**Shallow-water inspection drone**

**Who and why**
Our crews inspect basins and tanks for water utilities, and train new staff there. Tethers snag on ladders and mixers. We want a small modular underwater drone that we build and repair ourselves.

**What it must do**
- Run a programmed dive with a forward camera and no tether, in fresh water to 3 m, sealed to IP68.
- Work for 1 hour per charge.
- Hold depth, stay level, and make way against 0.5 m/s.
- Float up if power fails, then talk by radio to an operator 20 m away.
- Carry a 0.5 kg payload (weight in air), up to 60 x 150 x 20 mm below its mount.

**Limits**
- Fits a van shelf bay 550 x 550 x 220 mm, cables included.
- At most 5 kg without payload, so one person can launch it.
- People grab whatever sticks out: allow 50 N on any thruster and 40 N on the camera's mounting.
- No program may start a propeller while the drone is being handled.

**Must fit what we have**
- Sensor brackets: they grip a 45° dovetail, 31 mm wide at the crest, 26 mm at the neck and 9 mm high. They index with 3 mm pins in two rows 18 mm apart, at 10 mm pitch.
- Charger: 16.8 V, 2 A. Charging must not open the hull.

**Service**
- A crew member changes a thruster at the waterside without tools.

**Volume and cost**
- 20 a year.
- Parts and bought items: €1,800 each.
- Tooling: €1,500 for the whole product.

**Making it**
We have a general workshop with machining, sheet-metal work, welding and plastics printing. Regular suppliers do castings, mouldings, springs, circuit boards, cut sheet and finishing.

The designer's answer:

**A vehicle that weighs almost nothing in water**

The 5 kg limit also limits volume: a drone that floats just awash displaces its own mass, so I have about 5 litres for everything. At 3 m the water presses with 1000 x 9.81 x 3 = 29 kPa. That is low, and it settles the hull's shape. A plain round tube is stronger, but its curved wall gives no flat seat for a connector's face seal, so ten bulkhead parts would crowd onto the end caps. A flat box gives each thruster a plug nearby and carries mountings above and below. Its 4 mm side wall spans 57 mm between floor and lid; as a simply supported strip it sees 0.75 x 0.029 x 57² / 4² = 4.4 MPa, of the print's 48. Lid and floor span 86 mm beyond the pillars; their stress and creep have to be worked out.

The tooling budget rules out moulds for a family of large parts at 20 a year. Milling the hull from solid would waste most of the block. I print hull, frames, rails and ducts in PA12 by powder sintering. PA12 is close to water in density, so frames and rails cost almost no flotation. Sintered nylon is porous, so tub, lid and camera shell are soaked with epoxy. It is also not flat enough to seal, so the lid joint and the connector seats are milled.

For trim I want the drone about 4% light. Much lighter, and the thrusters fight flotation all dive; heavier, and it may not come up. I estimate 185 g of reserve, or 1.8 N, to be checked in water. Ballast hangs low in two keels 110 mm apart: six stainless plates that slide 15 mm each way for pitch, and eight discs for fine buoyancy and heel. In water a plate weighs 79 g and a disc 12 g, about 570 g in all. A 0.5 kg payload of solid steel weighs 0.44 kg in water, so the crew can take off as much ballast as the payload adds. The payload hangs on a bracket dovetail under the tub, between the keels, where there is 72 mm of width and 26 mm from the rail's crest to the floor. The deck rails have the same dovetail, but weight up there reduces stability: 100 g in water at most, on the centre line.

**Five thrusters that come off by hand**

Two upright thrusters can hold depth and only one of pitch and roll. Three, in a triangle, hold all three. Two lengthwise ones, 338 mm apart, drive and steer. A sixth would add sideways motion, but also a motor, a controller, a plug and a socket. The cost aim decides against it, and the drone turns instead of sliding.

For 0.5 m/s I take the whole frontal box, 0.413 x 0.185 m, with a drag coefficient of 1: 0.5 x 1000 x 0.076 x 0.5² = 9.5 N. A three-bladed 67 mm propeller in a 69 mm bore should give about 12 N at 3,600 rpm, so the pair has 24 N at standstill, less what the finger guards cost. Ideal power for 12 N through that disc, less its 32 mm hub, is 18 W. The motor's rated 0.10 N m at that speed is 38 W, which leaves room for a small propeller's losses. A 350 KV motor gives 0.027 N m per ampere, so it draws about 4 A.

A dry motor needs a shaft seal that wears. I buy flooded outrunners with epoxy-coated windings and polymer sleeve bearings. At 15 N the thrust face, 8 mm outside and 4 mm inside, sees 0.4 MPa. There is no gearbox.

All five ducts are one part. A square neck with four screws lets the same duct stand upright or lie lengthwise on its clamp. The clamp hooks over a narrower 45° dovetail on the frame's edge, and a thumb screw closes its jaw. A bolted bracket would be simpler but needs a key at the waterside. The worst load is someone holding the drone level by the stern duct: 44 N at mid-hull, 221 mm from the neck's face, is 9.7 N m. Two screws 19 mm from the neck's lower edge then take about 255 N each; tightened to 0.25 N m they start with about 420 N, and what creep leaves of it has to be measured. The clamp's hooks I estimate at up to 35 MPa, to be tested. A disc spring under the knob follows the nylon's creep.

**Keeping water out, and fingers safe**

The lid closes face to face on a 3 mm O-ring in a 2.3 mm groove, so the squeeze is nominally 23%. Eighteen M3 screws come from below, outside the seal. Four pillars and a grid of ribs carry the lid. Every bulkhead part seals under its flange. The pack charges through a capped port in the lid, so the hull opens only for repair.

Inside, a laser-cut aluminium tray holds the battery, the computer and five controllers, and spreads their heat. The four-cell pack suits the charger and holds 14.8 x 5 = 74 Wh. Each motor peaks at 5.4 A behind a 7 A fuse; all five make 27 A behind 30 A. Controllers, connectors, computer, camera and sensors are bought; the power and control boards are made for us.

Grilles cost thrust and catch weed, but in an open duct fingers can reach the blades: even between the vanes the gaps are 18 mm by up to 34 mm. So both ends of each duct have a finger guard of two rings. Its slots are 5.2 mm wide and lie at least 11 mm from the blades; ISO 13857 asks for 10 mm behind slots of up to 6 mm. Between the vanes the rings are printed with the duct. At the propeller's end the guard is a printed part of its own, held by three screws, so that propeller and motor still come out. It covers 23% of the passage between hub and bore, and the thrust that remains has to be tested. A lever at the bow has three places: off, safe and armed. At safe the motor supply is dead while computer and radio run. Even when armed, nothing turns until the operator sends a start by radio.

Water blocks the radio, so it cannot sit in a hull that floats awash. It shares the camera's shell on a short mast, about 60 mm above the water. A taller mast would reach further but use up the 220 mm shelf height.

Cables run outside, in free loops from plug to duct. The motor splice is potted in a cover that leaves the duct together with motor and cable, so nothing is cut for service.

**Building and servicing it**

Sockets go into the tub first, then the loaded tray, boards, battery and lid. The lower frame goes on with its rails, then the thrusters, the upper frame, the deck with the mast already on it, and the camera. Plugs and ballast come last. Long prints can differ by about 0.3% in length, so frames and side rails locate near their middles, and their outer screws pass through slots. To change a thruster, the crew undoes a plug ring and a knob. At the stern the plug must come out first.

**Against the brief**

- Programmed dive with a forward camera, untethered: the hardware is aboard; the software isn't in the model yet and has to be tested.
- Depth and IP68: to be tested; each hull gets a vacuum test.
- One hour: to be tested. A mean of 60 W would use 60 of the pack's 74 Wh, and the diode in the charge inlet ends charging at about 16.5 V, so not quite all of the 74 is there. With all five motors at rated torque the shafts alone take 190 W, and the pack lasts less than 25 minutes.
- 0.5 m/s, depth holding and level trim: to be tested, with the guards on.
- Floating up without power: to be tested at 3 m, where the hull and the foam blocks at the stern lose a little buoyancy.
- Payload: met for weight and room, with ballast removed to match, as long as the bracket takes no more than 26 - 20 = 6 mm below the rail's crest, and backup battery, lock, clips and stronger mast and ducts together add no more than 125 g in water. Beside a steel payload, that is all the ballast left to take off, once 5 g has gone for the guards' screws.
- Size: met within 550 x 550 x 220; 481 long, 413 wide over the ducts, about 475 over the cable loops, and 185 high.
- Mass: the design mass is 4 kg. My tally with cables and full ballast is nearer 4.5 kg. Either is under 5 kg, but without backup battery, lock, clips and stronger mast and ducts; to be weighed with them.
- 50 N on a thruster: to be tested.
- 40 N on the mast: to be tested. A fully trimmed drone weighs about 44 N, so the mast is not cleared for lifting all of it. Crews should lift by the ducts. Someone will still use the mast, and a duct's 50 N is barely more. So that need is missed: both, with their fixings, must carry the whole drone with a margin to be worked out.
- Propellers while handled: met, as long as the lever is at safe. While a hand turns it to or from armed, only a program holds the motors: missed there. Their supply needs a lock that the operator, not a program, opens and closes from a distance, and that a plain timer closes if the radio fails; its circuit has to be worked out.
- Radio at 20 m: to be tested as long as the pack supplies it. If the pack itself fails: missed, because the radio has no other supply. It needs a small backup battery, for the computer too; its size, place and charging have to be worked out.
- Brackets: the rails match at 31, 26 and 9 mm, with holes in rows 18 mm apart at 10 mm pitch; pins have 0.1 mm of play a side, so a print has to be tried.
- Charger and closed-hull charging: met; 4 x 4.2 = 16.8 V, and 2 A through a 5 A port in the lid.
- Tool-free thruster change: met; a plug ring and a 26 mm knob, at about 0.2 x 5 mm x 460 N = 0.46 N m.
- Cost: not costed; parts and tooling must both be priced before release. Printing without moulds, five thrusters instead of six, and one duct for all places serve it.

I accept that the drone cannot move sideways. Other weak spots stay open: its guards cost thrust and can catch weed, its ducts, even with guards, and free cable loops can catch things, and each side clamp overhangs its rail by 4 mm, so only one of its two index teeth engages. The loops need clips that open by hand, the drone a trial among ladders and weed, and the 50 N test a clamp on one tooth.

The model that follows lacks four things, and it cannot be released without them: a mast and ducts fit to lift by, the lock on the motors' supply, the backup battery, and the clips for the cable loops.

design.py (build123d, millimetres) builds the pieces and their assembly, and ends with product, the parts list, where each made piece names the folder of its shop programs. Its other words: bodies: what moves as one, the first standing still; joins: how the copies of a body hold; joints: a tree, each at 0 in the pose drawn; holds_by: the pair that keeps a setting, or hand, or load; springs: their two ends; cables: drawn only; order: each copy with the way it comes from, and how far; show: about six seconds of the product at work; carries: the load of its use; yearly: how many are made in a year; spec: the ratings, loads, sizes and flows of such a product; drives: what moves each axis; tools: tool points with their payload; balances: it walks, flies, swims or balances. Part 1 of 3:

FILE: design.py
"""Small modular underwater drone: a sealed flat hull in two rail frames, with five plug-in ducted thrusters."""
from math import atan, copysign, cos, degrees, pi, radians, sin

from build123d import *


UP, DOWN = (Align.CENTER, Align.CENTER, Align.MIN), (Align.CENTER, Align.CENTER, Align.MAX)
SIDES = (1, -1)
M3_CLEAR, M4_CLEAR, M5_CLEAR, M3_INSERT, M4_INSERT, M5_INSERT = 3.4, 4.5, 5.5, 4, 5, 6
M3_COARSE, SLOT_TRAVEL = 3.6, 0.8  # ISO 273 coarse holes, and slots at the far screws and pins: two long prints differ by 0.3% of their length
PILOT_29, PILOT_22 = 2.3, 1.7  # for thread-forming screws 2.9 and 2.2
FIT, SLIDE = 0.2, 0.3  # play a side between printed pieces: to push together, to slide
GRIP = 0.02  # a side, on what is pushed home and holds by friction
LEAD_IN, PIN_D, PIN_L, PIN_DEEP = 0.4, 3, 2.5, 3  # chamfer at a hole's mouth; printed locating pins and their holes
FLIP = Rot(180, 0, 0)

# Heights; the bow is at +y
LOW_Z, HIGH_Z = 60, 108  # middles of the two frames
TUB_Z = 35  # underside of the hull
SEAM_Z = 96
PORT_Z = 85.5  # bulkhead sockets

# Hull
HULL_W, HULL_L, HULL_R = 162, 292, 12
TUB_W, TUB_L, TUB_R, WALL = 140, 270, 15, 4
TUB_H, FLANGE_T, LID_T = SEAM_Z - TUB_Z, 8, 9
RIB_W, RIB_TOP, LID_RIB_H, LIP = 3, 9, 5, 2
LIP_W, LIP_L, LIP_R = TUB_W - 2 * WALL - 3 * FIT, TUB_L - 2 * WALL - 3 * FIT, TUB_R - WALL
LIMBER_R, LIMBER_X, LIMBER_YS = 2, 58, (22, 124)  # arches through the ribs lead a leak to the probes
SEAL_CORD, GROOVE_W, GROOVE_DEEP = 3, 4, 2.3  # face groove for a 3 mm O-ring
LID_SCREWS = [(s * 76.5, y) for s in SIDES for y in (-80, -40, 0, 40, 80)] + [(x, s * 141.5) for s in SIDES for x in (-62, -22, 22, 62)]
PILLAR_X, PILLAR_Y, PILLAR_D = 30, 45, 8  # carry the lid under pressure
PILLARS = [(a * PILLAR_X, b * PILLAR_Y) for a in SIDES for b in SIDES]
POST_X, FOOT_X, POST_W, BAR_PITCH = 86, 76, 10, 130
MID_POST_Y, PIN_STEP = -20, 7  # each frame has a pin in both middle posts
POSTS = [(s * POST_X, y) for s in SIDES for y in (-BAR_PITCH, MID_POST_Y, BAR_PITCH)]  # between the frames
FRAME_PINS = [(s * POST_X, MID_POST_Y + PIN_STEP) for s in SIDES]
FEET = [(copysign(FOOT_X, x), y) for x, y in POSTS]  # a second screw under each post takes the thrusters' leverage
PORT_X, AFT_PORT_Y, FORE_PORT_Y, STERN_PORT_Y, BOW_PORT_Y, CAMERA_PORT_Y, BOSS_W = 84, -106, 101, -150, 149, 20, 24
BOW_PORT_X, LEVER_L, LEVER_W = 42, 25, 6  # relief valve and depth sensor, with the switch and its lever between them
LUG_X, LUG_W, LUG_L, LUG_H = 52, 16, 4.5, 3  # two lugs on the lid's stern edge; the deck slides back against them
SOCKET_STEM, SMALL_STEM, SERVICE_STEM, STEM_L, STEM_FLAT, HULL_SEAT = 12, 10, 16, 22, 0.6, 18
CAP_AT, CAP_SLOPE, CAP_BOSS_D = (0, -104, 12), 40, 42  # on the lid's top face
CAP_BLEND_Y, CAP_BLEND = -86, [(-1, 40, 58), (2, 31, 45), (7, 25, 35), (14, 20, 22)]  # height, half width, half length
STRAP_EYE, STRAP_T = (-27, -6), 1.5
CAP_D, CAP_L, CAP_THREAD, CAP_DEEP, CAP_SEAT = 27, 12, 20, 9, 3  # M20 x 1, as the service socket; it stops on the socket's flange
CAP_GROOVE_D, CAP_GROOVE_Z, CAP_GROOVE_W, CAP_EDGE = 23.4, 1.2, 1.85, 1.2
CAP_RELIEF_D, CAP_RELIEF_W, CAP_DIMPLE, GASKET_D, GASKET_T = 20.4, 2.5, 3, 20, 1.5  # the gasket is captive behind the thread

# Frames, rails and deck
FRAME_W, FRAME_H, FRAME_R, FRAME_STERN, FRAME_BOW = 194, 12, 18, -184, 162
OPEN_W, OPEN_R, OPEN_STERN, OPEN_BOW = 164, 5, -172, 150
SIDE_SEAT, BOW_SEAT, BOW_GAP = 90, 158, 100
SIDE_RAIL_L, SIDE_RAIL_Y, END_RAIL_L, STUB_L = 316, -12, 150, 22
STUB_X = (BOW_GAP + STUB_L) / 2
SIDE_SCREWS, END_SCREWS, STUB_SCREWS = (-125, -45, 45, 125), (-50, -10, 10, 50), (-5, 5)  # midway between the holes, clear of a clamp's teeth
SIDE_PINS, END_PINS, STUB_PINS = (-85, 0, 85), (-25, 25), (0,)
SCREW_BOSS_W, SCREW_BOSS_L = 9, 14  # behind the lower rails, which carry the thrusters
GIRDER_H, GIRDER_BOW = 10, 140  # under the lower frame: a rib along each side, and a beam that takes the stern thruster's leverage
BEAM_X, BEAM_AFT, BEAM_FORE, BEAM_CORNER = 66, -182, -160, -150
DRAIN_D, DRAIN_X = 7, 42
LEG_Y, LEG_T, LEG_ROOT, LEG_TIP, LEG_LEAN = 105, 8, 36, 18, 7  # the vehicle stands on four legs of the lower frame
HOLE_PITCH = 10
EDGE_H, EDGE_FLOOR, EDGE_ROW, EDGE_HOLE = 14, 7, 5.2, 2.8
EDGE_SECTION = [(8.5, 0), (8.5, 8), (11.5, 11), (11.5, 12.5), (10, EDGE_H), (7.5, EDGE_H), (4.5, EDGE_FLOOR)]  # half of a 45 degree dovetail
DECK_H, DECK_FLOOR, DECK_ROW, DECK_HOLE = 9, 4, 9, 3.2
DECK_SECTION = [(13, 0), (13, 4), (15.5, 6.5), (15.5, 8), (14.5, DECK_H), (11.5, DECK_H), (8, DECK_FLOOR)]
DECK_X, DECK_L, SHORT_L, SHORT_Y = 55, 274, 158, 59
BAR_L, BAR_W, BAR_T, EAR_T = 163, 12, 6, 3
TONGUE_L, TONGUE_W, TONGUE_T, DECK_SLIDE = 3, 3.5, 3, 5  # the bow crossbar locks into the frame
CATCH_W, CATCH_L = 30, 4  # under the mast a third tongue hooks into the lid
BAR_PAD_L, BAR_PAD_W = 40, 20  # under the mast
BAR_Z = SEAM_Z + LID_T
DECK_Z = BAR_Z + BAR_T
FRAME_TOP = HIGH_Z + FRAME_H / 2
THUMB_D, THUMB_H = 18, 6
FOAM_T, FOAM_X, FOAM_SQUEEZE = 15, 48, 0.5
FOAM_W, FOAM_H = -HULL_L / 2 - OPEN_STERN + 2 * FOAM_SQUEEZE, HIGH_Z - LOW_Z - 3

# Mast and camera
MAST_Y, MAST_W, MAST_D, SHOE_W, SHOE_L, SHOE_H = 119, 24, 20, 41, 36, 16
MAST_FOOT = [(9, SHOE_W, SHOE_L, 2), (13, 39, 35, 4), (16, 34, 31, 6), (19, 28, 25, 6), (23, 25, 21, 6), (28, MAST_W, MAST_D, 6)]  # height, width, length, corner
SHOE_SCREWS = [(s * 13, 14) for s in SIDES]
MAST_STOP_T, MAST_STOP_H = 4, 14  # closes the short rail's bow end
SHELL_D, SHELL_L, SHELL_BORE, SHELL_Y, SHELL_Z = 35, 35, 29, 108, 167
TENON, TENON_END, TENON_SCREW, TENON_SEAT = 10, 26, 22, 8.5
WINDOW_D, WINDOW_T, CAMERA_Z, CAMERA_HOLES = 32, 3, 18, [(s * 10.2, 0) for s in SIDES]
WELL_D, WELL_OUT, WELL_FLOOR, WELL_TOP, JACKET_END = 9, 12, 1.5, 12, 8.5  # the camera's cable is potted in a well
RADIO_W, RADIO_L, RADIO_T = 14, 13, 2
CABLE_D, CAMERA_CABLE_D = 5.5, 5

# Thrusters: the duct's vane end is z = 0, its neck points to -x
DUCT_D, DUCT_L, DUCT_WALL, VANES, VANE_T = 75, 48, 3, 6, 2  # upright and lengthwise ducts share one length
HUB_D, HUB_TOP, HUB_ROOM, HUB_FLOOR, MOTOR_Z, HUB_END, CONE_H = 32, -10, 27, -14, -17, -20.5, 11
ARM_ANGLES, ARM_W, ARM_T, ARM_ROOT, ARM_GAP, LEDGE_Z, BARB, BARB_L = (150, 330), 4, 1.2, 4, 0.6, -16, 0.6, 2.4  # the cone snaps into two windows of the hub
NECK_Z, NECK_W, NECK_ROOT, SPIGOT, SPIGOT_L = -15, 24, 28, 8, 5
PAD_ANGLE, PAD_R, PAD_W, PAD_FROM, PAD_TO, COVER_T = 240, 42, 20, -9, -46, 3.5
PAD_SCREWS = [(7, -15), (-7, -25), (7, -35)]
TAB_FROM, TAB_END, TAB_RISE = -41, -50, 3  # the cover's upturned end
TROUGH_W, TROUGH_WALL, TROUGH_DEEP, TROUGH_FROM, TROUGH_TO, SPLICE_Z = 7, 1, 5, -11, -42, -19  # the cover holds the potted splice; the jacket ends at SPLICE_Z
LEAD_BUNDLE, LEAD_D, LEAD_TUBE, CONE_VENT = 3.9, 4.4, 6.8, 2  # the motor's three leads of 1.8, and their tube
LEAD_MOUTH, LEAD_SLOT, SLACK_FROM, SLACK_L, SLACK_W = 1.5, 2.2, 8.5, 5.5, 6  # tube and wall are slit toward the tail; the leads' slack lies in a window of the hub's floor
LEAD_Z = HUB_END + LEAD_TUBE / 2  # flush with the hub's end, 1 clear of the rotor
MOTOR_D, MOTOR_H, MOTOR_BASE_D, MOTOR_BASE_T, SHAFT_D, MOTOR_TURN = 28, 25, 25.6, 3.5, 4, 15
MOTOR_HOLES = [(8, 0), (-8, 0), (0, 9.5), (0, -9.5)]  # the usual 16 x 19 cross, M3
ROTOR_HOLES = [(s * 6.5, 0) for s in SIDES]
TUBE_D, TUBE_TOP, BUSH_D, BUSH_L, BUSH_FLANGE, STATOR_D, STACK, STACK_Z = 9, 20, 5.5, 5, 0.75, 22, 12, 6.5
PROP_D, PROP_PITCH, BLADES, BLADE_Z, PROP_RIM, PROP_PLATE, PROP_END = 67, 50, 3, 15, 5.5, 3, 30.5
BLADE_ROWS = [(12, 17, 2.8), (19, 23, 2.4), (27, 25, 1.9), (34, 15, 1.5)]  # radius, chord, thickness
GUARD_RINGS, GUARD_RING, GUARD_FROM, GUARD_DEEP = (27.8, 21.2), 1.5, -8, 4  # inner radii: slots of 5.2 at most keep fingers from the blades
GUARD_T, GUARD_ROOM, GUARD_LUG_D, GUARD_LUG_T, GUARD_BOSS = 5, 1.5, 8, 3, 9  # the tail's guard stands 2 clear of the propeller's hub
GUARD_SCREWS = [(28.3, 28.3), (-28.3, 28.3), (20, -34.6)]  # clear of the cable cover and the knob, and inside the vehicle's outline
REACH, SURGE_Y, HEAVE_Y = 65, -157, 133  # rail face to duct axis; clamps along the side rails
CLAMP_W, CLAMP_H, CLAMP_L, CLAMP_R, KNOB_X, KNOB_D, JAW_BED = 34, 40, 23, 3.5, 7, 26, 10.4
HOOK = [(-7.5, CLAMP_H / 2 - 1), (-7.5, 11), (-6, 9), (-5.5, 9), (-2.4, 12.1)]  # its nose has a lead-in; it bears on the dovetail's flank, clear of the crest
HOOK_R = 1.7  # one radius runs from the flank round the hook's root
HEEL_FROM, HEEL_TO, HEEL_Z, HEEL_Y, HEEL_EDGE = 11.5, 17.5, 1.5, 10.2, 0.8  # two heels, which stay in their slots when the jaw is open
JAW_GAP, JAW_LIFT, KNOB_THREAD, KNOB_L, KNOB_INSERT_L = 0.8, 6, 5, 30, 8  # the insert goes in from below, so that the knob pulls it onto its shoulder
RETAINER_D, RETAINER_T = 7.5, 0.8  # a ring on the knob's screw ends the lift at the insert, and keeps knob and jaw
# The knob is turned until its disc spring lies flat and it goes hard, at 460 N; the spring then follows the print's creep, and keeps the knob from turning.
# That puts 12 to 16 MPa in the hooks' roots. The hardest hand, 1 N m, or a level lift by the stern duct gives 35 at most, of 48.
WASHER_D, WASHER_T, CUP_BORE, CUP_T, CUP_FREE, CUP_FITTED = 15, 1, 5.2, 0.6, 1.05, 0.75
SPRING_D, SPRING_WIRE, SPRING_COILS, SPRING_FREE, SPRING_L, SPRING_Y = 4, 0.4, 11, 19, 11, 13  # two springs lift the jaw
FLUTE_R, FLUTE_END_R = 11, 14  # lets the stern plug pass
TOOTH_D, TOOTH_L, TOOTH_Y, UNHOOK = EDGE_HOLE - 2 * SLIDE, 6.5, 1.5 * HOLE_PITCH, 3  # two teeth index the clamp in the rail's holes
# Four screws from the rail's side draw the neck against the clamp, which bears on their inserts. A key reaches them past the knob's screw.
NECK_PITCH, NECK_SCREW_X, NECK_SCREW_L, NECK_INSERT_L, NECK_SEAT_D, SPIGOT_GAP = 14, 3, 25, 5, 7.4, 0.4
NECK_HOLES = [(a * NECK_PITCH / 2, b * NECK_PITCH / 2) for a in SIDES for b in SIDES]

# Plugs, from the hull's wall outward
SOCKET_FRONT, RING_FROM, BARREL_FROM, PLUG_CUPS, NUT_FROM, PLUG_END = 17, 9, 21, 35, 50, 73
RING_D, BARREL_D, NUT_D, COUPLING = 20, 17, 18, 16

# Inside
TRAY_W, TRAY_L, TRAY_T, TRAY_R, NOTCH = 112, 242, 1.5, 6, 10
TRAY_Z = TUB_Z + RIB_TOP
TRAY_TOP = TRAY_Z + TRAY_T
BOARD_W, BOARD_L, BOARD_T, BOARD_R, BOARD_Y, STANDOFF = 100, 42, 1.6, 3, 99, 6
BOARD_HOLES = [(a * 46, b * 17) for a in SIDES for b in SIDES]
STANDOFFS = [(x, s * BOARD_Y + y) for s in (-1, 1) for x, y in BOARD_HOLES]
BOARD_Z = TRAY_TOP + STANDOFF
POWER_PLUGS = {"battery": (-37, -4), "charge": (-46, 5), "switch": (46, 7), "logic": (46, -6), "T1": (14, 14), "T2": (26, 14), "T3": (38, 14), "T4": (-38, 14), "T5": (-26, 14)}
CONTROL_PLUGS = {"logic": (45, 0), "link": (-45, 0), "depth": (-26, 16), "bow leak": (4, 16), "stern leak": (-9, 16), "T1": (10, -15), "T2": (22, -15), "T3": (34, -15), "T4": (-22, -15), "T5": (-34, -15)}
BATTERY_W, BATTERY_L, BATTERY_H, PAD_T = 47, 145, 33, 2
END_PAD_T, END_PAD_SQUEEZE, STOP_T, STOP_L, STOP_CHEEK, STOP_TOP = 3, 1, 2.5, 7.5, 4, 70  # a padded stop at each end of the battery
STOP_Y, STOP_W = BATTERY_L / 2 + END_PAD_T - END_PAD_SQUEEZE, BATTERY_W + 1
END_PAD_W, END_PAD_H = BATTERY_W - 1, STOP_TOP - TRAY_TOP - PAD_T - 2
BELT_Y, BELT_W, BELT_T = 58, 16, 1.2
BELT_X = BATTERY_W / 2 + BELT_T / 2
ESC_W, ESC_L, ESC_H = 17, 32, 6
PHASE_W, PHASE_T, PHASE_H, PHASE_DEEP, PHASE_WALL, PHASE_Y = 9.9, 4.4, 8, 6, 1, 12  # Micro-Fit 3.0, three poles in a row, keyed
GH_W, GH_T, GH_H, GH_DEEP = 8.8, 4.2, 4.2, 3.2  # JST GH, six poles: 9.8 across its corners, so it passes a socket's nut, which is 10.9 clear
ADAPTER_AT, ADAPTER_W, ADAPTER_L, ADAPTER_SOCKET_X = (47, 32.5), 16, 12, 4
ESC_AT = {"T1": (45, -16), "T2": (45, -56), "T3": (45, 56), "T4": (-45, 56), "T5": (-45, -56)}
COMPUTER_X, COMPUTER_T, CLINCH_D = -40.5, 1.4, 4.2
COMPUTER_HOLES = [(a * 11.5, b * 29) for a in SIDES for b in SIDES]  # 58 x 23, M2.5
USB_X, USB_YS, USB_Z, USB_DEEP, USB_PLUG_T, USB_PLUG_H = 15, (9, 21), 2.9, 5, 4.5, 12  # mouths of the two micro-USB sockets, which face the hull's wall
PROBE_Y, PROBE_T = 126, 2.5
# The ballast hangs low in two keels, one under each long deck rail: plates that slide for pitch, and discs that set buoyancy and heel.
# So trimmed the vehicle is 4% light and floats with its deck awash; its centre of mass lies 10 mm under its centre of buoyancy.
# In water a plate weighs 79 g and a disc 12 g: 565 g can come off, and each stud has room for two more discs.
WEIGHT_W, WEIGHT_L, WEIGHT_T, WEIGHT_Y, WEIGHT_TRAVEL, DISC_D = 38, 208, 1.5, 22, 15, 38
PLATES, DISCS, KEEL_Z, WEIGHT_STUD, STUD_DEEP, STUD_PITCH = 3, 2, 21, 25, 6, 128  # plates in each keel, discs on each stud
JAM_T = 3.2  # a plain nut locks each stud on its insert; the ballast is clamped between two nuts, so nothing pulls on the insert
KEEL_STUDS = [(a * DECK_X, WEIGHT_Y + b * STUD_PITCH / 2) for a in SIDES for b in SIDES]
BELLY_L = 204  # a rail like the deck's lies between the keels: the payload hangs where the ballast that it replaces hung

CAP_PLANE = Plane((CAP_AT[0], CAP_AT[1], LID_T + CAP_AT[2]), x_dir=(1, 0, 0), z_dir=(0, -cos(radians(CAP_SLOPE)), sin(radians(CAP_SLOPE))))


def facing(at, way, x_dir):
    return Plane(at, x_dir=x_dir, z_dir=way).location


def wall_port(x, y, way):
    return facing((x, y, PORT_Z), way, (0, 0, 1))


THRUSTER_PORTS = [wall_port(0, STERN_PORT_Y, (0, -1, 0)), *[wall_port(s * PORT_X, y, (s, 0, 0)) for s, y in ((1, AFT_PORT_Y), (1, FORE_PORT_Y), (-1, FORE_PORT_Y), (-1, AFT_PORT_Y))]]
CAMERA_PORT = wall_port(PORT_X, CAMERA_PORT_Y, (1, 0, 0))
BOW_PORTS = SWITCH_PORT, DEPTH_PORT, VALVE_PORT = [wall_port(s * BOW_PORT_X, BOW_PORT_Y, (0, 1, 0)) for s in (0, -1, 1)]
SOCKET_PORTS = [*THRUSTER_PORTS, CAMERA_PORT]


def seat_depth(port):
    """Thickness of the hull under a bulkhead flange."""
    at = port.position
    return PORT_X - TUB_W / 2 + WALL if abs(at.Y) < TUB_L / 2 else abs(at.Y) - TUB_L / 2 + WALL


def turned(points):
    """Half section of a round piece, as (radius, z)."""
    with BuildSketch(Plane.XZ) as section:
        Polygon(*points, align=None)
    return section.sketch


def flatted(d, play=0):
    """Section of a bulkhead stem, or of its hole: a flat keeps it from turning."""
    with BuildSketch() as section:
        Circle(d / 2 + play)
        with Locations((d - STEM_FLAT + play, 0)):
            Rectangle(d, d, mode=Mode.SUBTRACT)
    return section.sketch


def both_halves(half):
    return [*half, *[(-a, b) for a, b in reversed(half)]]


def led_hole(d, depth):
    """Cuts a hole with a lead-in, down from each of the current locations."""
    Cylinder(d / 2, depth, align=DOWN, mode=Mode.SUBTRACT)
    Cone(d / 2, d / 2 + LEAD_IN, LEAD_IN, align=DOWN, mode=Mode.SUBTRACT)


def bulkhead_hole(port, stem, depth):
    """Cuts the flatted hole of a bulkhead part; its lead-in stays inside the O-ring."""
    extrude(port * flatted(stem, FIT), amount=-depth, mode=Mode.SUBTRACT)
    with Locations(port):
        Cone(stem / 2 - STEM_FLAT, stem / 2 + FIT + LEAD_IN, STEM_FLAT + FIT + LEAD_IN, align=DOWN, mode=Mode.SUBTRACT)


def locating_pin(d=PIN_D):
    """Adds a pin with a chamfered tip, up from each of the current locations."""
    Cylinder(d / 2, PIN_L - LEAD_IN, align=UP)
    with Locations((0, 0, PIN_L)):
        Cone(d / 2, d / 2 - LEAD_IN, LEAD_IN, align=DOWN)


def pin_hole():
    led_hole(PIN_D + 2 * SLIDE, PIN_DEEP)


def post_holes(places):
    """Outlines of the holes for the frames' screws: round at the middle posts, beside the pins, and slotted lengthwise at the end posts."""
    with BuildSketch() as holes:
        with Locations(*[(x, y) for x, y in places if y == MID_POST_Y]):
            Circle(M3_COARSE / 2)
        with Locations(*[(x, y) for x, y in places if y != MID_POST_Y]):
            SlotCenterToCenter(SLOT_TRAVEL, M3_COARSE, rotation=90)
    return holes.sketch


def seal_groove():
    """Outline of the groove for the lid's O-ring, which lies over the wall's outer face."""
    with BuildSketch() as groove:
        RectangleRounded(TUB_W + GROOVE_W, TUB_L + GROOVE_W, TUB_R + GROOVE_W / 2)
        RectangleRounded(TUB_W - GROOVE_W, TUB_L - GROOVE_W, TUB_R - GROOVE_W / 2, mode=Mode.SUBTRACT)
    return groove.sketch


def battery_stops(play=0):
    """Outline of the two stops: a wall across each end of the battery, with a cheek at either side."""
    with BuildSketch() as stops:
        with Locations((0, STOP_Y + STOP_T - STOP_L / 2)):
            RectangleRounded(STOP_W + 2 * (STOP_CHEEK + play), STOP_L + 2 * play, 1 + play)
        with Locations((0, STOP_Y - play)):
            Rectangle(STOP_W - 2 * play, STOP_L, align=(Align.CENTER, Align.MAX), mode=Mode.SUBTRACT)
        mirror(about=Plane.XZ)
    return stops.sketch


# ---------------------------------------------------------------- hull
def make_tub():
    ports = [(Pos(0, 0, -TUB_Z) * p, SOCKET_STEM) for p in SOCKET_PORTS] + [(Pos(0, 0, -TUB_Z) * p, SMALL_STEM) for p in BOW_PORTS]
    post_foot = LOW_Z + FRAME_H / 2 - TUB_Z
    belly_rail = Pos(0, WEIGHT_Y) * Rot(0, 0, 90) * FLIP * make_rail(DECK_SECTION, BELLY_L, DECK_ROW, DECK_HOLE)
    with BuildPart() as tub:
        with BuildSketch():
            RectangleRounded(TUB_W, TUB_L, TUB_R)
        extrude(amount=TUB_H)
        fillet(tub.edges().group_by(Axis.Z)[0], WALL)
        with BuildSketch(Plane.XY.offset(TUB_H)):
            RectangleRounded(HULL_W, HULL_L, HULL_R)
        extrude(amount=-FLANGE_T)
        for port, _ in ports:  # a boss under each bulkhead flange
            with BuildSketch(Plane(port)):
                Circle(BOSS_W / 2)
                Rectangle(BOSS_W, BOSS_W, align=(Align.MIN, Align.CENTER))
            extrude(amount=-HULL_SEAT)
        with Locations(*[(copysign(SIDE_SEAT - 15, x), y, post_foot) for x, y in POSTS]):
            Box(30, POST_W, TUB_H - post_foot, align=UP)
        with Locations(*[(copysign(SIDE_SEAT - 15, x), y, post_foot) for x, y in FRAME_PINS]):
            Box(30, POST_W - 2, TUB_H - post_foot, align=UP)
        split(bisect_by=Plane.XY.offset(TUB_H), keep=Keep.BOTTOM)
        with BuildSketch(Plane.XY.offset(WALL)):
            RectangleRounded(TUB_W - 2 * WALL, TUB_L - 2 * WALL, TUB_R - WALL)
        extrude(amount=TUB_H, mode=Mode.SUBTRACT)
        with BuildSketch(Plane.XY.offset(WALL)):  # ribs and bosses under the tray
            with Locations(*[(0, y) for y in {0, *(y for _, y in PILLARS + STANDOFFS)}]):
                Rectangle(TUB_W - WALL, RIB_W)
            with GridLocations(2 * PILLAR_X, 0, 2, 1):
                Rectangle(RIB_W, TUB_L - WALL)
            with Locations(*PILLARS, *STANDOFFS):
                Circle(5.5)
        extrude(amount=RIB_TOP - WALL)
        extrude(Pos(0, 0, WALL) * battery_stops(), amount=STOP_TOP - TUB_Z - WALL)
        chamfer([edge for face in tub.faces().filter_by(Plane.XY).filter_by_position(Axis.Z, STOP_TOP - TUB_Z - 0.1, STOP_TOP - TUB_Z + 0.1) for edge in face.edges()], 0.6)
        with BuildSketch(Plane.XZ):  # limber arches
            with Locations(*[(x, WALL) for x in (-LIMBER_X, 0, LIMBER_X)]):
                Circle(LIMBER_R)
            Rectangle(TUB_W, 2 * WALL, mode=Mode.SUBTRACT)
        extrude(amount=TUB_L / 2 - TUB_R, both=True, mode=Mode.SUBTRACT)
        with BuildSketch(Plane.YZ):
            with Locations(*[(s * y, WALL) for s in SIDES for y in LIMBER_YS]):
                Circle(LIMBER_R)
            Rectangle(TUB_L, 2 * WALL, mode=Mode.SUBTRACT)
        extrude(amount=PILLAR_X + RIB_W, both=True, mode=Mode.SUBTRACT)
        with Locations(*[(x, y, RIB_TOP) for x, y in PILLARS]):
            Cylinder(PILLAR_D / 2, TUB_H - RIB_TOP - 1, align=UP)
        with Locations(*[(x, y, TUB_H) for x, y in PILLARS]):
            Cone(PILLAR_D / 2, PILLAR_D / 2 - 0.6, 1, align=DOWN)
        extrude(Pos(0, 0, TUB_H) * seal_groove(), amount=-GROOVE_DEEP, mode=Mode.SUBTRACT)
        for port, stem in ports:
            bulkhead_hole(port, stem, HULL_SEAT + 2)
        with Locations(*[(x, y, TUB_H) for x, y in LID_SCREWS]):
            Cylinder(M3_CLEAR / 2, TUB_H, align=DOWN, mode=Mode.SUBTRACT)
        extrude(post_holes(POSTS), amount=TUB_H, mode=Mode.SUBTRACT)
        with Locations(*[place for x, y in FRAME_PINS for place in (Pos(x, y, TUB_H), Pos(x, y, post_foot) * FLIP)]):
            pin_hole()
        with Locations(*[(x, y, RIB_TOP) for x, y in STANDOFFS]):  # a whole wall stays under these inserts
            led_hole(M3_INSERT, RIB_TOP - WALL)
        with Locations(*[Pos(x, y, post_foot) * FLIP for x, y in FEET]):
            led_hole(M3_INSERT, 9)
        with Locations(*[Pos(x, y, KEEL_Z - TUB_Z) * FLIP for x, y in KEEL_STUDS]):  # bosses for the ballast; their inserts end outside the wall
            Cone(9.5, 7, TUB_Z - KEEL_Z, align=DOWN)
            led_hole(M4_INSERT, STUD_DEEP + 1.5)
        add(belly_rail)
    return tub.part


def make_lid():
    with BuildPart() as boss:  # sloping boss of the service port
        with Locations(CAP_PLANE):
            Cone(CAP_BOSS_D / 2 + 7, CAP_BOSS_D / 2, 60, align=DOWN)
        fillet(boss.edges().filter_by(GeomType.CIRCLE).sort_by(SortBy.RADIUS)[0], 2.5)
        for z, across, along in CAP_BLEND:  # it flows into the lid
            with BuildSketch(Plane.XY.offset(LID_T + z)):
                with Locations((0, CAP_BLEND_Y)):
                    Ellipse(across, along)
        loft()
        split(bisect_by=CAP_PLANE, keep=Keep.BOTTOM)
        with Locations(CAP_PLANE * Pos(*STRAP_EYE, CAP_SEAT + CAP_GROOVE_Z)):
            Cylinder(5.5, 30, align=DOWN)
        split(bisect_by=Plane.XY.offset(LID_RIB_H + 1), keep=Keep.TOP)
    with BuildPart() as lid:
        with BuildSketch():
            RectangleRounded(HULL_W, HULL_L, HULL_R)
        extrude(amount=LID_T)
        fillet(lid.edges().group_by(Axis.Z)[-1], 3)
        with BuildSketch():  # lip that centres it in the tub
            RectangleRounded(LIP_W, LIP_L, LIP_R)
        extrude(amount=-LIP)
        chamfer(lid.edges().group_by(Axis.Z)[0], 0.6)
        with BuildSketch():
            RectangleRounded(LIP_W - 2 * LIP, LIP_L - 2 * LIP, LIP_R - LIP)
        extrude(amount=-LIP, mode=Mode.SUBTRACT)
        with Locations(*[Pos(0, 0, -SEAM_Z) * port for port in SOCKET_PORTS + BOW_PORTS]):  # clear of the nuts' corners
            Box(2 * (SEAM_Z - PORT_Z), BOSS_W - 2, STEM_L + 4, align=DOWN, mode=Mode.SUBTRACT)
        with BuildSketch():  # pockets between the ribs
            RectangleRounded(LIP_W - 2 * LIP, LIP_L - 2 * LIP, LIP_R - LIP)
            with GridLocations(2 * PILLAR_X, 0, 2, 1):
                Rectangle(RIB_W, HULL_L, mode=Mode.SUBTRACT)
            with GridLocations(0, PILLAR_Y, 1, 5):
                Rectangle(HULL_W, RIB_W, mode=Mode.SUBTRACT)
            with Locations(*PILLARS):
                Circle(PILLAR_D / 2 + 1, mode=Mode.SUBTRACT)
        extrude(amount=LID_RIB_H, mode=Mode.SUBTRACT)
        add(boss.part)
        with Locations(*[(s * LUG_X, (LUG_L - HULL_L) / 2, LID_T) for s in SIDES]):
            Box(LUG_W, LUG_L, 2 * LUG_H)
        with BuildSketch(Plane((0, BAR_PITCH + BAR_W / 2 + SLIDE, LID_T), x_dir=(0, 1, 0), z_dir=(1, 0, 0))):  # catch for the bow crossbar
            lip, top, back = TONGUE_T + SLIDE, BAR_T - FIT, (HULL_L - BAR_W) / 2 - BAR_PITCH - SLIDE
            Polygon((CATCH_L, -3), (back, -3), (back, top - 2), (back - 2, top), (0, top), (0, lip + 0.6), (0.6, lip), (CATCH_L, lip), align=None)
        extrude(amount=CATCH_W / 2, both=True)
        with Locations(CAP_PLANE.offset(-WALL)):
            Cylinder(16, 60, align=DOWN, mode=Mode.SUBTRACT)
        bulkhead_hole(CAP_PLANE.location, SERVICE_STEM, WALL)
        with Locations(CAP_PLANE * Pos(*STRAP_EYE, CAP_SEAT + CAP_GROOVE_Z)):
            Cylinder(PILOT_22 / 2, 6, align=DOWN, mode=Mode.SUBTRACT)
        with Locations(*[Pos(x, y) * FLIP for x, y in LID_SCREWS]):  # outside the seal
            led_hole(M3_INSERT, 7)
    return lid.part


def make_port_cap():
    r, groove_top = CAP_D / 2, CAP_GROOVE_Z + CAP_GROOVE_W
    with BuildPart() as cap:
        revolve(turned([(CAP_THREAD / 2, 0), (r, 0), (r, CAP_GROOVE_Z), (CAP_GROOVE_D / 2, CAP_GROOVE_Z), (CAP_GROOVE_D / 2, groove_top), (r, groove_top), (r, CAP_L - CAP_EDGE), (r - CAP_EDGE, CAP_L),
                        (CAP_DIMPLE / 2, CAP_L), (0, CAP_L - CAP_DIMPLE / 2), (0, CAP_DEEP), (CAP_RELIEF_D / 2, CAP_DEEP), (CAP_RELIEF_D / 2, CAP_DEEP - CAP_RELIEF_W), (CAP_THREAD / 2, CAP_DEEP - CAP_RELIEF_W)]), Axis.Z)
    return cap.part


def make_cap_strap():
    with BuildPart() as strap:
        with BuildSketch():
            Circle(CAP_D / 2 + 1.5)
            with Locations((STRAP_EYE[0] / 2, STRAP_EYE[1] / 2)):
                SlotCenterToCenter(Vector(STRAP_EYE).length, 12, rotation=degrees(atan(STRAP_EYE[1] / STRAP_EYE[0])))
            Circle(CAP_GROOVE_D / 2 + FIT, mode=Mode.SUBTRACT)
            with Locations(STRAP_EYE):
                Circle(1.2, mode=Mode.SUBTRACT)
        extrude(amount=STRAP_T)
    return strap.part


def make_cap_gasket():
    with BuildPart() as gasket:
        Cylinder(GASKET_D / 2, GASKET_T, align=UP)
    return gasket.part


def make_trim_weight():
    with BuildPart() as weight:
        with BuildSketch():
            RectangleRounded(WEIGHT_W, WEIGHT_L, 8)
            with GridLocations(0, STUD_PITCH, 1, 2):
                SlotCenterToCenter(2 * WEIGHT_TRAVEL, M4_CLEAR, rotation=90, mode=Mode.SUBTRACT)
        extrude(amount=WEIGHT_T)
    return weight.part


def make_trim_disc():
    return make_ring(M4_CLEAR, DISC_D, WEIGHT_T)


# ---------------------------------------------------------------- frames, rails and deck
def side_seat(s, z):
    return facing((s * SIDE_SEAT, SIDE_RAIL_Y, z), (s, 0, 0), (0, 1, 0))


def stern_seat(z):
    return facing((0, FRAME_STERN, z), (0, -1, 0), (1, 0, 0))


def bow_seat(x, z):
    return facing((x, BOW_SEAT, z), (0, 1, 0), (1, 0, 0))


def rail_screws(z, bow):
    """Where a frame's rail screws enter it."""
    return [side_seat(s, z) * Pos(x, 0) for s in SIDES for x in SIDE_SCREWS] + [stern_seat(z) * Pos(x, 0) for x in END_SCREWS] + [bow_seat(x, z) for x in bow]


def rail_pins(bow):
    """Where a frame has the pins that locate its rails."""
    return [side_seat(s, 0) * Pos(x, 0) for s in SIDES for x in SIDE_PINS] + [stern_seat(0) * Pos(x, 0) for x in END_PINS] + [bow_seat(x, 0) for x in bow]


STUB_PLACES = [s * STUB_X + x for s in SIDES for x in STUB_SCREWS]


def frame_outline(bow_recess):
    with BuildSketch() as outline:
        with Locations((0, (FRAME_BOW + FRAME_STERN) / 2)):
            RectangleRounded(FRAME_W, FRAME_BOW - FRAME_STERN, FRAME_R)
        with Locations((0, (OPEN_BOW + OPEN_STERN) / 2)):
            RectangleRounded(OPEN_W, OPEN_BOW - OPEN_STERN, OPEN_R, mode=Mode.SUBTRACT)
        with Locations(*[(s * (SIDE_SEAT + EDGE_H / 2), SIDE_RAIL_Y) for s in SIDES]):  # recesses for the rails
            Rectangle(EDGE_H, SIDE_RAIL_L + 2 * FIT + SLOT_TRAVEL, mode=Mode.SUBTRACT)
        with Locations((0, BOW_SEAT + EDGE_H / 2)):
            Rectangle(bow_recess + 3 * FIT, EDGE_H, mode=Mode.SUBTRACT)
    return outline.sketch


def make_lower_frame():
    with BuildPart() as leg:  # it tapers down from the side rib, and leans in under the hull
        for z, lean, length in ((-FRAME_H / 2 - GIRDER_H, 0, LEG_ROOT), (-LOW_Z, LEG_LEAN, LEG_TIP)):
            with BuildSketch(Plane.XY.offset(z)):
                with Locations((SIDE_SEAT - LEG_T / 2 - lean, 0)):
                    RectangleRounded(LEG_T, length, 3)
        loft()
        fillet(leg.edges().group_by(Axis.Z)[0], 2)
        mirror(about=Plane.YZ)
    with BuildPart() as frame:
        extrude(frame_outline(END_RAIL_L), amount=FRAME_H / 2, both=True)
        with BuildSketch(Plane.XY.offset(FRAME_H / 2)):  # shelf under the foam
            with Locations((0, OPEN_STERN + 10)):
                Rectangle(OPEN_W + 4, 28)
        extrude(amount=-4)
        with BuildSketch(Plane.XY.offset(FRAME_H / 2)):  # side ribs and stern beam
            Polygon(*both_halves([(BEAM_X, BEAM_AFT), (SIDE_SEAT, BEAM_CORNER), (SIDE_SEAT, GIRDER_BOW)]), align=None)
            Polygon(*both_halves([(BEAM_X - 10, BEAM_FORE), (OPEN_W / 2, BEAM_CORNER + 12), (OPEN_W / 2, GIRDER_BOW)]), align=None, mode=Mode.SUBTRACT)
        extrude(amount=-FRAME_H - GIRDER_H)
        with GridLocations(0, 2 * LEG_Y, 1, 2):
            add(leg.part)
        with Locations(*[(x + copysign(2, x), y) for x, y in FEET]):  # pads under the posts
            Box(12, POST_W, FRAME_H)
        with Locations(*rail_screws(0, END_SCREWS)):
            Box(SCREW_BOSS_W, FRAME_H, SCREW_BOSS_L, align=DOWN)
            Cylinder(PILOT_29 / 2, SCREW_BOSS_L, align=DOWN, mode=Mode.SUBTRACT)
        with Locations(*rail_pins(END_PINS), *[Pos(x, y, FRAME_H / 2) for x, y in FRAME_PINS]):
            locating_pin()
        extrude(post_holes(POSTS + FEET), amount=FRAME_H / 2 + GIRDER_H, both=True, mode=Mode.SUBTRACT)
        with Locations(*[(s * DRAIN_X, OPEN_STERN + 5) for s in SIDES]):
            Hole(DRAIN_D / 2)
    return frame.part


def make_upper_frame():
    foot, slot_floor, tongue_y = SEAM_Z - HIGH_Z, BAR_Z - HIGH_Z - SLIDE, BAR_PITCH - BAR_W / 2 + TONGUE_W / 2
    with BuildPart() as frame:
        extrude(frame_outline(BOW_GAP + 2 * STUB_L), amount=FRAME_H / 2, both=True)
        with Locations((0, BOW_SEAT)):  # open at the bow
            Box(BOW_GAP, 30, FRAME_H, mode=Mode.SUBTRACT)
        with Locations(*[(x, y, foot) for x, y in POSTS]):  # feet on the hull's posts
            Box(SIDE_SEAT - OPEN_W / 2, POST_W, -foot - FRAME_H / 2, align=UP)
        with Locations(*[(x, y, foot) for x, y in FRAME_PINS]):
            Box(SIDE_SEAT - OPEN_W / 2, POST_W - 2, -foot - FRAME_H / 2, align=UP)
        with Locations(*rail_pins([s * STUB_X + x for s in SIDES for x in STUB_PINS]), *[Pos(x, y, foot) * FLIP for x, y in FRAME_PINS]):
            locating_pin()
        with Locations(*[Pos(x, y, foot) * FLIP for x, y in POSTS]):
            led_hole(M3_INSERT, 8.3)
        with Locations(*[(s * POST_X, -BAR_PITCH, FRAME_H / 2) for s in SIDES]):
            led_hole(M3_INSERT, 7.5)
        with Locations((0, tongue_y - DECK_SLIDE, slot_floor)):  # bayonet for the bow crossbar: down, then forward
            Box(BAR_L + 2 * (TONGUE_L + SLIDE), TONGUE_W + 1.5, FRAME_H, align=UP, mode=Mode.SUBTRACT)
        with Locations((0, tongue_y - DECK_SLIDE / 2, slot_floor)):
            Box(BAR_L + 2 * (TONGUE_L + SLIDE), TONGUE_W + DECK_SLIDE + 2 * SLIDE, TONGUE_T + 2 * SLIDE, align=UP, mode=Mode.SUBTRACT)
        with Locations(*rail_screws(0, STUB_PLACES)):
            Cylinder(PILOT_29 / 2, 6.8, align=DOWN, mode=Mode.SUBTRACT)
    return frame.part


def make_rail(section, length, row, hole, screws=(), pins=()):
    """A dovetail rail along x, its seat on z = 0, with two rows of holes for payloads."""
    with BuildPart() as rail:
        with BuildSketch(Plane.YZ):
            Polygon(*both_halves(section), align=None)
        extrude(amount=length / 2, both=True)
        with GridLocations(HOLE_PITCH, 2 * row, max(int((length - 4) / HOLE_PITCH), 2), 2):
            Cylinder(hole / 2, EDGE_H, align=UP, mode=Mode.SUBTRACT)
        for x in screws:
            with Locations((x, 0)):
                Cylinder(M3_CLEAR / 2, EDGE_H, align=UP, mode=Mode.SUBTRACT)
        for x in pins:
            with Locations(Pos(x, 0) * FLIP):
                pin_hole()
    return rail.part


def make_side_rail():
    """The middle pin sets it lengthwise; the outer pins, which keep it level, and the outer screws lie in slots."""
    with BuildPart() as rail:
        add(make_rail(EDGE_SECTION, SIDE_RAIL_L, EDGE_ROW, EDGE_HOLE, SIDE_SCREWS[1:-1], SIDE_PINS[1:-1]))
        with BuildSketch():
            with Locations((SIDE_SCREWS[0], 0), (SIDE_SCREWS[-1], 0)):
                SlotCenterToCenter(SLOT_TRAVEL, M3_CLEAR)
        extrude(amount=EDGE_H, mode=Mode.SUBTRACT)
        with BuildSketch():
            with Locations((SIDE_PINS[0], 0), (SIDE_PINS[-1], 0)):
                SlotCenterToCenter(SLOT_TRAVEL, PIN_D + 2 * SLIDE)
        extrude(amount=PIN_DEEP, mode=Mode.SUBTRACT)
        chamfer(rail.edges(Select.LAST).group_by(Axis.Z)[0], LEAD_IN)
    return rail.part


def make_end_rail():
    return make_rail(EDGE_SECTION, END_RAIL_L, EDGE_ROW, EDGE_HOLE, END_SCREWS, END_PINS)


def make_rail_stub():
    return make_rail(EDGE_SECTION, STUB_L, EDGE_ROW, EDGE_HOLE, STUB_SCREWS, STUB_PINS)


def make_deck_rail():
    return make_rail(DECK_SECTION, DECK_L, DECK_ROW, DECK_HOLE, (-BAR_PITCH, 0, BAR_PITCH))


def make_short_rail():
    with BuildPart() as rail:
        add(make_rail(DECK_SECTION, SHORT_L, DECK_ROW, DECK_HOLE, (-SHORT_Y, BAR_PITCH - SHORT_Y)))
        with BuildSketch(Plane.YZ.offset(MAST_Y + SHOE_L / 2 - SHORT_Y)):  # stop for the mast's shoe
            Polygon(*both_halves([*DECK_SECTION[:4], (DECK_SECTION[3][0] - 4, MAST_STOP_H)]), align=None)
        extrude(amount=MAST_STOP_T)
    return rail.part


def crossbar(seats, pad=False):
    """Each rail lies on two pins that enter its payload holes; the short rail's holes are out of step with the others."""
    with BuildPart() as bar:
        Box(BAR_L, BAR_W, BAR_T, align=UP)
        chamfer(bar.edges().filter_by(Axis.X).group_by(Axis.Z)[-1], 0.8)
        if pad:  # wider where the mast stands
            with BuildSketch():
                with Locations((0, (BAR_W - BAR_PAD_W) / 2)):
                    RectangleRounded(BAR_PAD_L, BAR_PAD_W, 3)
            extrude(amount=BAR_T)
        with Locations(*[(x, 0, BAR_T) for x in seats]):
            led_hole(M3_INSERT, BAR_T)
        with Locations(*[(x + s * DECK_ROW, 0 if x else SHORT_Y % HOLE_PITCH - HOLE_PITCH, BAR_T) for x in seats for s in SIDES]):
            locating_pin(DECK_HOLE - 2 * SLIDE)
    return bar.part


def make_stern_crossbar():
    ear = FRAME_TOP - BAR_Z
    with BuildPart() as bar:
        add(crossbar((-DECK_X, DECK_X)))
        with BuildSketch(Plane.XZ):  # cranked ears that lie on the frame
            Polygon((72, 2), (BAR_L / 2, 2), (BAR_L / 2, ear), (SIDE_SEAT - 0.3, ear), (SIDE_SEAT - 0.3, ear + EAR_T), (76, ear + EAR_T), (72, ear - 1), align=None)
            mirror(about=Plane.YZ)
        extrude(amount=BAR_W / 2, both=True)
        with BuildSketch(Plane.XY.offset(ear)):  # slots for the studs, open toward the bow
            with Locations(*[(s * POST_X, BAR_W / 2) for s in SIDES]):
                SlotCenterToCenter(BAR_W, M3_CLEAR, rotation=90)
        extrude(amount=EAR_T, mode=Mode.SUBTRACT)
    return bar.part


def make_middle_crossbar():
    return crossbar((-DECK_X, 0, DECK_X))


def make_bow_crossbar():
    with BuildPart() as bar:
        add(crossbar((-DECK_X, 0, DECK_X), pad=True))
        with Locations(*[(s * BAR_L / 2, (TONGUE_W - BAR_W) / 2) for s in SIDES]):
            Box(2 * TONGUE_L, TONGUE_W, TONGUE_T, align=UP)
        with Locations((0, (BAR_W + CATCH_L) / 2)):  # under the lid's catch, which takes a pull on the mast
            Box(CATCH_W, CATCH_L, TONGUE_T, align=UP)
        chamfer(bar.faces().sort_by(Axis.Y)[-1].edges().sort_by(Axis.Z)[-1], 0.6)
    return bar.part


def make_thumb_nut():
    with BuildPart() as nut:
        Cylinder(THUMB_D / 2, THUMB_H, align=UP)
        fillet(nut.edges().group_by(Axis.Z)[-1], 1.5)
        with PolarLocations(THUMB_D / 2 + 1.2, 8):
            Cylinder(2.2, THUMB_H, align=UP, mode=Mode.SUBTRACT)
        with Locations((0, 0, THUMB_H)):
            Cylinder(4.5, 1, align=DOWN, mode=Mode.SUBTRACT)
        with Locations((0, 0, THUMB_H - 1)):
            led_hole(M3_INSERT, THUMB_H)
    return nut.part


def make_foam_block():
    with BuildPart() as foam:
        with BuildSketch():
            RectangleRounded(FOAM_W, FOAM_H, 2)
        extrude(amount=FOAM_T)
    return foam.part


# ---------------------------------------------------------------- mast and camera
def make_mast():
    axis = SHELL_Z - DECK_Z
    with BuildPart() as mast:
        for z, wide, long, corner in MAST_FOOT:  # the shoe flows into the column
            with BuildSketch(Plane.XY.offset(z)):
                RectangleRounded(wide, long, corner)
        loft()
        extrude(mast.faces().sort_by(Axis.Z)[-1], amount=axis - MAST_FOOT[-1][0] - 13)
        extrude(mast.faces().sort_by(Axis.Z)[0], amount=MAST_FOOT[0][0] - 1)
        with Locations(*[(x, y, SHOE_H) for x, y in SHOE_SCREWS]):
            Cylinder(3.9, SHOE_H - DECK_H, align=DOWN)
        with BuildSketch(Plane.XZ):  # dovetail
            Polygon(*both_halves([(13.3, 0), (13.3, 4.3), (15.8, 6.8), (15.8, DECK_H + 2 * FIT)]), align=None)
        extrude(amount=SHOE_L, both=True, mode=Mode.SUBTRACT)
        with Locations(Pos(0, 0, axis) * Rot(90, 0, 0)):  # saddle
            Cylinder(SHELL_D / 2, SHOE_L, mode=Mode.SUBTRACT)
        with Locations((0, 0, axis - TENON_END - 0.5)):
            Box(TENON + 2 * FIT, TENON + 2 * FIT, TENON_END, align=UP, mode=Mode.SUBTRACT)
        with Locations(facing((-TENON_SEAT, 0, axis - TENON_SCREW), (-1, 0, 0), (0, 1, 0))):
            Cylinder(3.1, 10, align=UP, mode=Mode.SUBTRACT)
            Cylinder(M3_CLEAR / 2, TENON_SEAT, align=DOWN, mode=Mode.SUBTRACT)
        with Locations(*[(x, y, SHOE_H) for x, y in SHOE_SCREWS]):
            Cylinder(3, SHOE_H, align=UP, mode=Mode.SUBTRACT)
            led_hole(M3_INSERT, SHOE_H - DECK_H)
    return mast.part

def make_camera_shell():
    with BuildPart() as shell:
        Cylinder(SHELL_D / 2, SHELL_L, align=UP)
        fillet(shell.edges().group_by(Axis.Z)[0], 0.8)
        with Locations((0, TENON_END / 2, MAST_Y - SHELL_Y)):
            Box(TENON, TENON_END, TENON)
        chamfer(shell.faces().sort_by(Axis.Y)[-1].edges(), 0.6)
        with Locations((0, 0, WALL)):
            Cylinder(SHELL_BORE / 2, SHELL_L, align=UP, mode=Mode.SUBTRACT)
        with Locations((0, 0, SHELL_L)):
            led_hole(WINDOW_D + 2 * FIT, WINDOW_T)
        with Locations(*[(x, y, CAMERA_Z) for x, y in CAMERA_HOLES]):
            Cylinder(2.8, CAMERA_Z - WALL, align=DOWN)
            Cylinder(PILOT_22 / 2, 6, align=DOWN, mode=Mode.SUBTRACT)
        with Locations((0, 0, WELL_TOP)):  # potting well; the radio sticks on its upper face
            Box(WELL_OUT, WELL_OUT, WELL_TOP - WALL, align=DOWN)
            Cylinder(WELL_D / 2, WELL_TOP - WELL_FLOOR, align=DOWN, mode=Mode.SUBTRACT)
        with Locations(FLIP):
            led_hole(CAMERA_CABLE_D + FIT, WELL_FLOOR)
        with Locations(Pos(0, TENON_SCREW, MAST_Y - SHELL_Y) * Rot(0, 90, 0)):
            Cylinder(PILOT_29 / 2, TENON, mode=Mode.SUBTRACT)
    return shell.part


def make_camera_window():
    with BuildPart() as window:
        Cylinder(WINDOW_D / 2, WINDOW_T, align=UP)
    return window.part


def make_camera_potting():
    """Poured with the window's end up, round the jacket's end and its spread cores."""
    with BuildPart() as resin:
        revolve(turned([(CAMERA_CABLE_D / 2, WELL_FLOOR), (WELL_D / 2, WELL_FLOOR), (WELL_D / 2, WELL_TOP), (1.5, WELL_TOP), (1.5, JACKET_END), (CAMERA_CABLE_D / 2, JACKET_END)]), Axis.Z)
    return resin.part


# ---------------------------------------------------------------- thruster
PAD = Rot(0, 0, PAD_ANGLE)
PAD_SCREW_PLACES = [facing((PAD_R, y, z), (1, 0, 0), (0, 1, 0)) for y, z in PAD_SCREWS]
NECK_INSERTS = [facing((CLAMP_L - REACH, y, NECK_Z + z), (-1, 0, 0), (0, 1, 0)) for y, z in NECK_HOLES]
NECK_SCREWS = [facing((NECK_SCREW_X, y, z), (-1, 0, 0), (0, 1, 0)) for y, z in NECK_HOLES]
MOTOR_PLACE = Pos(0, 0, MOTOR_Z) * Rot(0, 0, MOTOR_TURN) * Rot(180, 0, 0)


def trough(more=0):
    """Section of the cover's trough, which is open toward the duct; more grows it at the sides and the crown."""
    with BuildSketch() as section:
        with Locations((PAD_R, 0)):
            Ellipse(CABLE_D / 2 + 0.4 + more, TROUGH_W / 2 + more)
            Rectangle(TROUGH_DEEP, TROUGH_W + 2 * more, align=(Align.MAX, Align.CENTER))
        split(bisect_by=Plane.YZ.offset(PAD_R - TROUGH_DEEP))
    return section.sketch


def guard_rings():
    """Section of the two rings that keep fingers out, between hub and bore."""
    with BuildSketch() as rings:
        for r in GUARD_RINGS:  # from the outer one inward
            Circle(r + GUARD_RING)
            Circle(r, mode=Mode.SUBTRACT)
    return rings.sketch


def make_duct():
    bore, neck_end = DUCT_D / 2 - DUCT_WALL, REACH - CLAMP_L
    with BuildPart() as neck:  # it flares into the duct's wall
        for x, wide, corner in ((neck_end, NECK_W, 3), (DUCT_D / 2, NECK_W + 1, 4), (bore - 1, NECK_ROOT, 7)):
            with BuildSketch(Plane.YZ.offset(-x)):
                with Locations((0, NECK_Z)):
                    RectangleRounded(wide, wide, corner)
        loft()
        Cylinder(bore + 1, DUCT_L, align=DOWN, mode=Mode.SUBTRACT)
    with BuildPart() as duct:
        with BuildSketch(Plane.XZ):
            with Locations((bore + DUCT_WALL / 2, -DUCT_L / 2)):
                RectangleRounded(DUCT_WALL, DUCT_L, 1.2)
        revolve(axis=Axis.Z)
        with BuildSketch(Plane.XY.offset(-1.5)):  # vanes
            with PolarLocations(bore / 2 + 0.5, VANES):
                Rectangle(bore + 1, VANE_T)
        extrude(amount=MOTOR_Z + 1.5)
        extrude(Pos(0, 0, GUARD_FROM) * guard_rings(), amount=-GUARD_DEEP)  # finger guard between the vanes
        Cylinder(HUB_D / 2, -HUB_TOP, align=DOWN, mode=Mode.SUBTRACT)
        with Locations((0, 0, HUB_TOP)):
            Cylinder(HUB_D / 2, HUB_TOP - HUB_END, align=DOWN)
        with Locations(PAD * Pos(0, 0, LEAD_Z) * Rot(0, 90, 0)):  # tube for the motor's leads, under one vane
            Cylinder(LEAD_TUBE / 2, bore + 1, align=UP)
        with Locations(PAD * Pos(bore + 0.5, 0, PAD_FROM)):
            Box(PAD_R - bore - 0.5, PAD_W, PAD_FROM - PAD_TO, align=(Align.MIN, Align.CENTER, Align.MAX))
        add(neck.part)
        with Locations((-neck_end, 0, NECK_Z)):
            Box(SPIGOT_L - SPIGOT_GAP, SPIGOT, SPIGOT, align=(Align.MAX, Align.CENTER, Align.CENTER))  # square, so it fits upright or lengthwise
        chamfer(duct.faces().filter_by(Plane.YZ).sort_by(Axis.X)[0].edges(), 0.6)
        with Locations(*NECK_INSERTS):
            led_hole(M3_INSERT, NECK_INSERT_L + 1)
        with Locations((0, 0, HUB_TOP)):
            led_hole(HUB_ROOM, HUB_TOP - HUB_FLOOR)
        for angle in ARM_ANGLES:  # a slot and a window for each arm of the cone; they also drain the hub
            with Locations(Rot(0, 0, angle) * Pos(HUB_ROOM / 2, 0, HUB_TOP)):
                Box(ARM_T + 2 * BARB + SLIDE, ARM_W + 2 * SLIDE, HUB_TOP - LEDGE_Z + BARB_L + 1, align=(Align.MAX, Align.CENTER, Align.MAX), mode=Mode.SUBTRACT)
            with Locations(Rot(0, 0, angle) * Pos(HUB_ROOM / 2, 0, LEDGE_Z)):
                Box(HUB_D - HUB_ROOM, ARM_W + 2 * SLIDE, BARB_L + 0.6, align=(Align.MIN, Align.CENTER, Align.MAX), mode=Mode.SUBTRACT)
        with Locations(Pos(0, 0, HUB_END) * FLIP):  # seat of the motor's base
            led_hole(MOTOR_BASE_D + 2 * FIT, MOTOR_Z - HUB_END)
        with Locations(MOTOR_PLACE):
            Cylinder(5, 6, align=DOWN, mode=Mode.SUBTRACT)
            with Locations(*MOTOR_HOLES):
                Cylinder(M3_CLEAR / 2, 6, align=DOWN, mode=Mode.SUBTRACT)
        with Locations(PAD * Pos(SLACK_FROM, 0, HUB_FLOOR)):  # window for the leads' slack, which lies under the cone
            Box(SLACK_L, SLACK_W, HUB_FLOOR - MOTOR_Z, align=(Align.MIN, Align.CENTER, Align.MAX), mode=Mode.SUBTRACT)
        with Locations(PAD * Pos(SLACK_FROM, 0, LEAD_Z) * Rot(0, 90, 0)):
            Cylinder(LEAD_D / 2, PAD_R - SLACK_FROM, align=UP, mode=Mode.SUBTRACT)
        for start, wide in ((SLACK_FROM, LEAD_MOUTH), (bore - 2, LEAD_SLOT)):  # the leads slide up the wall's slot, and snap one by one through the tube's mouth
            with Locations(PAD * Pos(start, 0, LEAD_Z)):
                Box(PAD_R - start, wide, DUCT_L, align=(Align.MIN, Align.CENTER, Align.MAX), mode=Mode.SUBTRACT)
        with Locations(PAD * Pos(PAD_R, 0, PAD_FROM)):  # channel for the cover's trough, which slides in from the tail and backs the slot
            Box(TROUGH_DEEP + FIT, TROUGH_W + 2 * (TROUGH_WALL + FIT), DUCT_L, align=(Align.MAX, Align.CENTER, Align.MAX), mode=Mode.SUBTRACT)
        with Locations(*[(x, y, -DUCT_L) for x, y in GUARD_SCREWS]):  # bosses for the tail's finger guard
            Cylinder(GUARD_LUG_D / 2, GUARD_BOSS, align=UP)
            Cylinder(PILOT_22 / 2, GUARD_BOSS - 1.5, align=UP, mode=Mode.SUBTRACT)
        with Locations(*[PAD * p for p in PAD_SCREW_PLACES]):
            Cylinder(PILOT_22 / 2, 6.8, align=DOWN, mode=Mode.SUBTRACT)
    return duct.part


def make_finger_guard():
    """It closes the duct's tail, on which it sits with z = 0; its screws' heads lie beside the rim."""
    bore = DUCT_D / 2 - DUCT_WALL
    with BuildPart() as guard:
        with BuildSketch():
            Circle(DUCT_D / 2)
            Circle(bore, mode=Mode.SUBTRACT)
        extrude(amount=-GUARD_T)
        with Locations(*GUARD_SCREWS):
            Cylinder(GUARD_LUG_D / 2, GUARD_LUG_T, align=DOWN)
            Cylinder(1.25, GUARD_T, align=DOWN, mode=Mode.SUBTRACT)
        with BuildSketch(Plane.XY.offset(-GUARD_ROOM)):  # spokes, and a disc over the propeller's hub
            Circle(HUB_D / 2)
            with PolarLocations(bore / 2 + 0.5, VANES):
                Rectangle(bore + 1, VANE_T)
        extrude(amount=GUARD_ROOM - GUARD_T)
        extrude(Pos(0, 0, -GUARD_ROOM) * guard_rings(), amount=GUARD_ROOM - GUARD_T)
    return guard.part


def make_nose_cone():
    """It snaps on, and comes off when its barbs are pressed in through the hub's windows, from the tail with the propeller off."""
    back, ledge = HUB_ROOM / 2 - SLIDE, LEDGE_Z - HUB_TOP - 0.1
    with BuildPart() as arm:
        with BuildSketch(Plane.XZ):
            Polygon((back - ARM_T, ARM_ROOT + 1), (back - ARM_T, ledge - BARB_L), (back - 0.3, ledge - BARB_L), (HUB_ROOM / 2 + BARB, ledge - 0.4), (HUB_ROOM / 2 + BARB, ledge), (back, ledge), (back, ARM_ROOT + 1), align=None)
        extrude(amount=ARM_W / 2, both=True)
    with BuildPart() as cone:
        with BuildSketch(Plane.XZ):
            Ellipse(HUB_D / 2 - FIT, CONE_H)
            Rectangle(HUB_D, HUB_D, align=(Align.MIN, Align.MIN), mode=Mode.INTERSECT)
            Rectangle(HUB_ROOM / 2 - FIT, 2, align=(Align.MIN, Align.MAX))  # spigot
            Ellipse(HUB_ROOM / 2 - 2, CONE_H - 2.5, mode=Mode.SUBTRACT)
        revolve(axis=Axis.Z)
        chamfer(cone.edges().group_by(Axis.Z)[0].sort_by(SortBy.LENGTH)[-1], LEAD_IN)
        Cylinder(CONE_VENT / 2, CONE_H, align=UP, mode=Mode.SUBTRACT)  # lets the air out, so that water reaches the bearings
        for angle in ARM_ANGLES:
            with Locations(Rot(0, 0, angle) * Pos(back + ARM_GAP, 0, ARM_ROOT)):  # room for the arm to bend
                Box(5, ARM_W + 2 * ARM_GAP, CONE_H, align=(Align.MAX, Align.CENTER, Align.MAX), mode=Mode.SUBTRACT)
            add(Rot(0, 0, angle) * arm.part)
    return cone.part


def make_cable_cover():
    """It stays on the motor's leads, and its screws tie the duct across the slot."""
    face = PAD_R + COVER_T
    with BuildPart() as cover:
        with BuildSketch(Plane.XZ):
            Polygon((PAD_R, PAD_FROM), (PAD_R, PAD_TO), (face, TAB_END), (face + TAB_RISE, TAB_END), (face, TAB_FROM), (face, PAD_FROM), align=None)
        extrude(amount=PAD_W / 2, both=True)
        fillet(cover.edges().filter_by(Axis.X), 1)
        extrude(Pos(0, 0, PAD_FROM) * trough(TROUGH_WALL), amount=PAD_TO - PAD_FROM)
        chamfer(cover.faces().sort_by(Axis.X)[0].edges(), 0.3)
        extrude(Pos(0, 0, TROUGH_FROM) * trough(), amount=TROUGH_TO - TROUGH_FROM, mode=Mode.SUBTRACT)
        with Locations((PAD_R, 0, PAD_FROM)):
            led_hole(CABLE_D + FIT, PAD_FROM - TROUGH_FROM)
        with Locations(*PAD_SCREW_PLACES):
            Cylinder(1.25, COVER_T, align=UP, mode=Mode.SUBTRACT)
    return cover.part
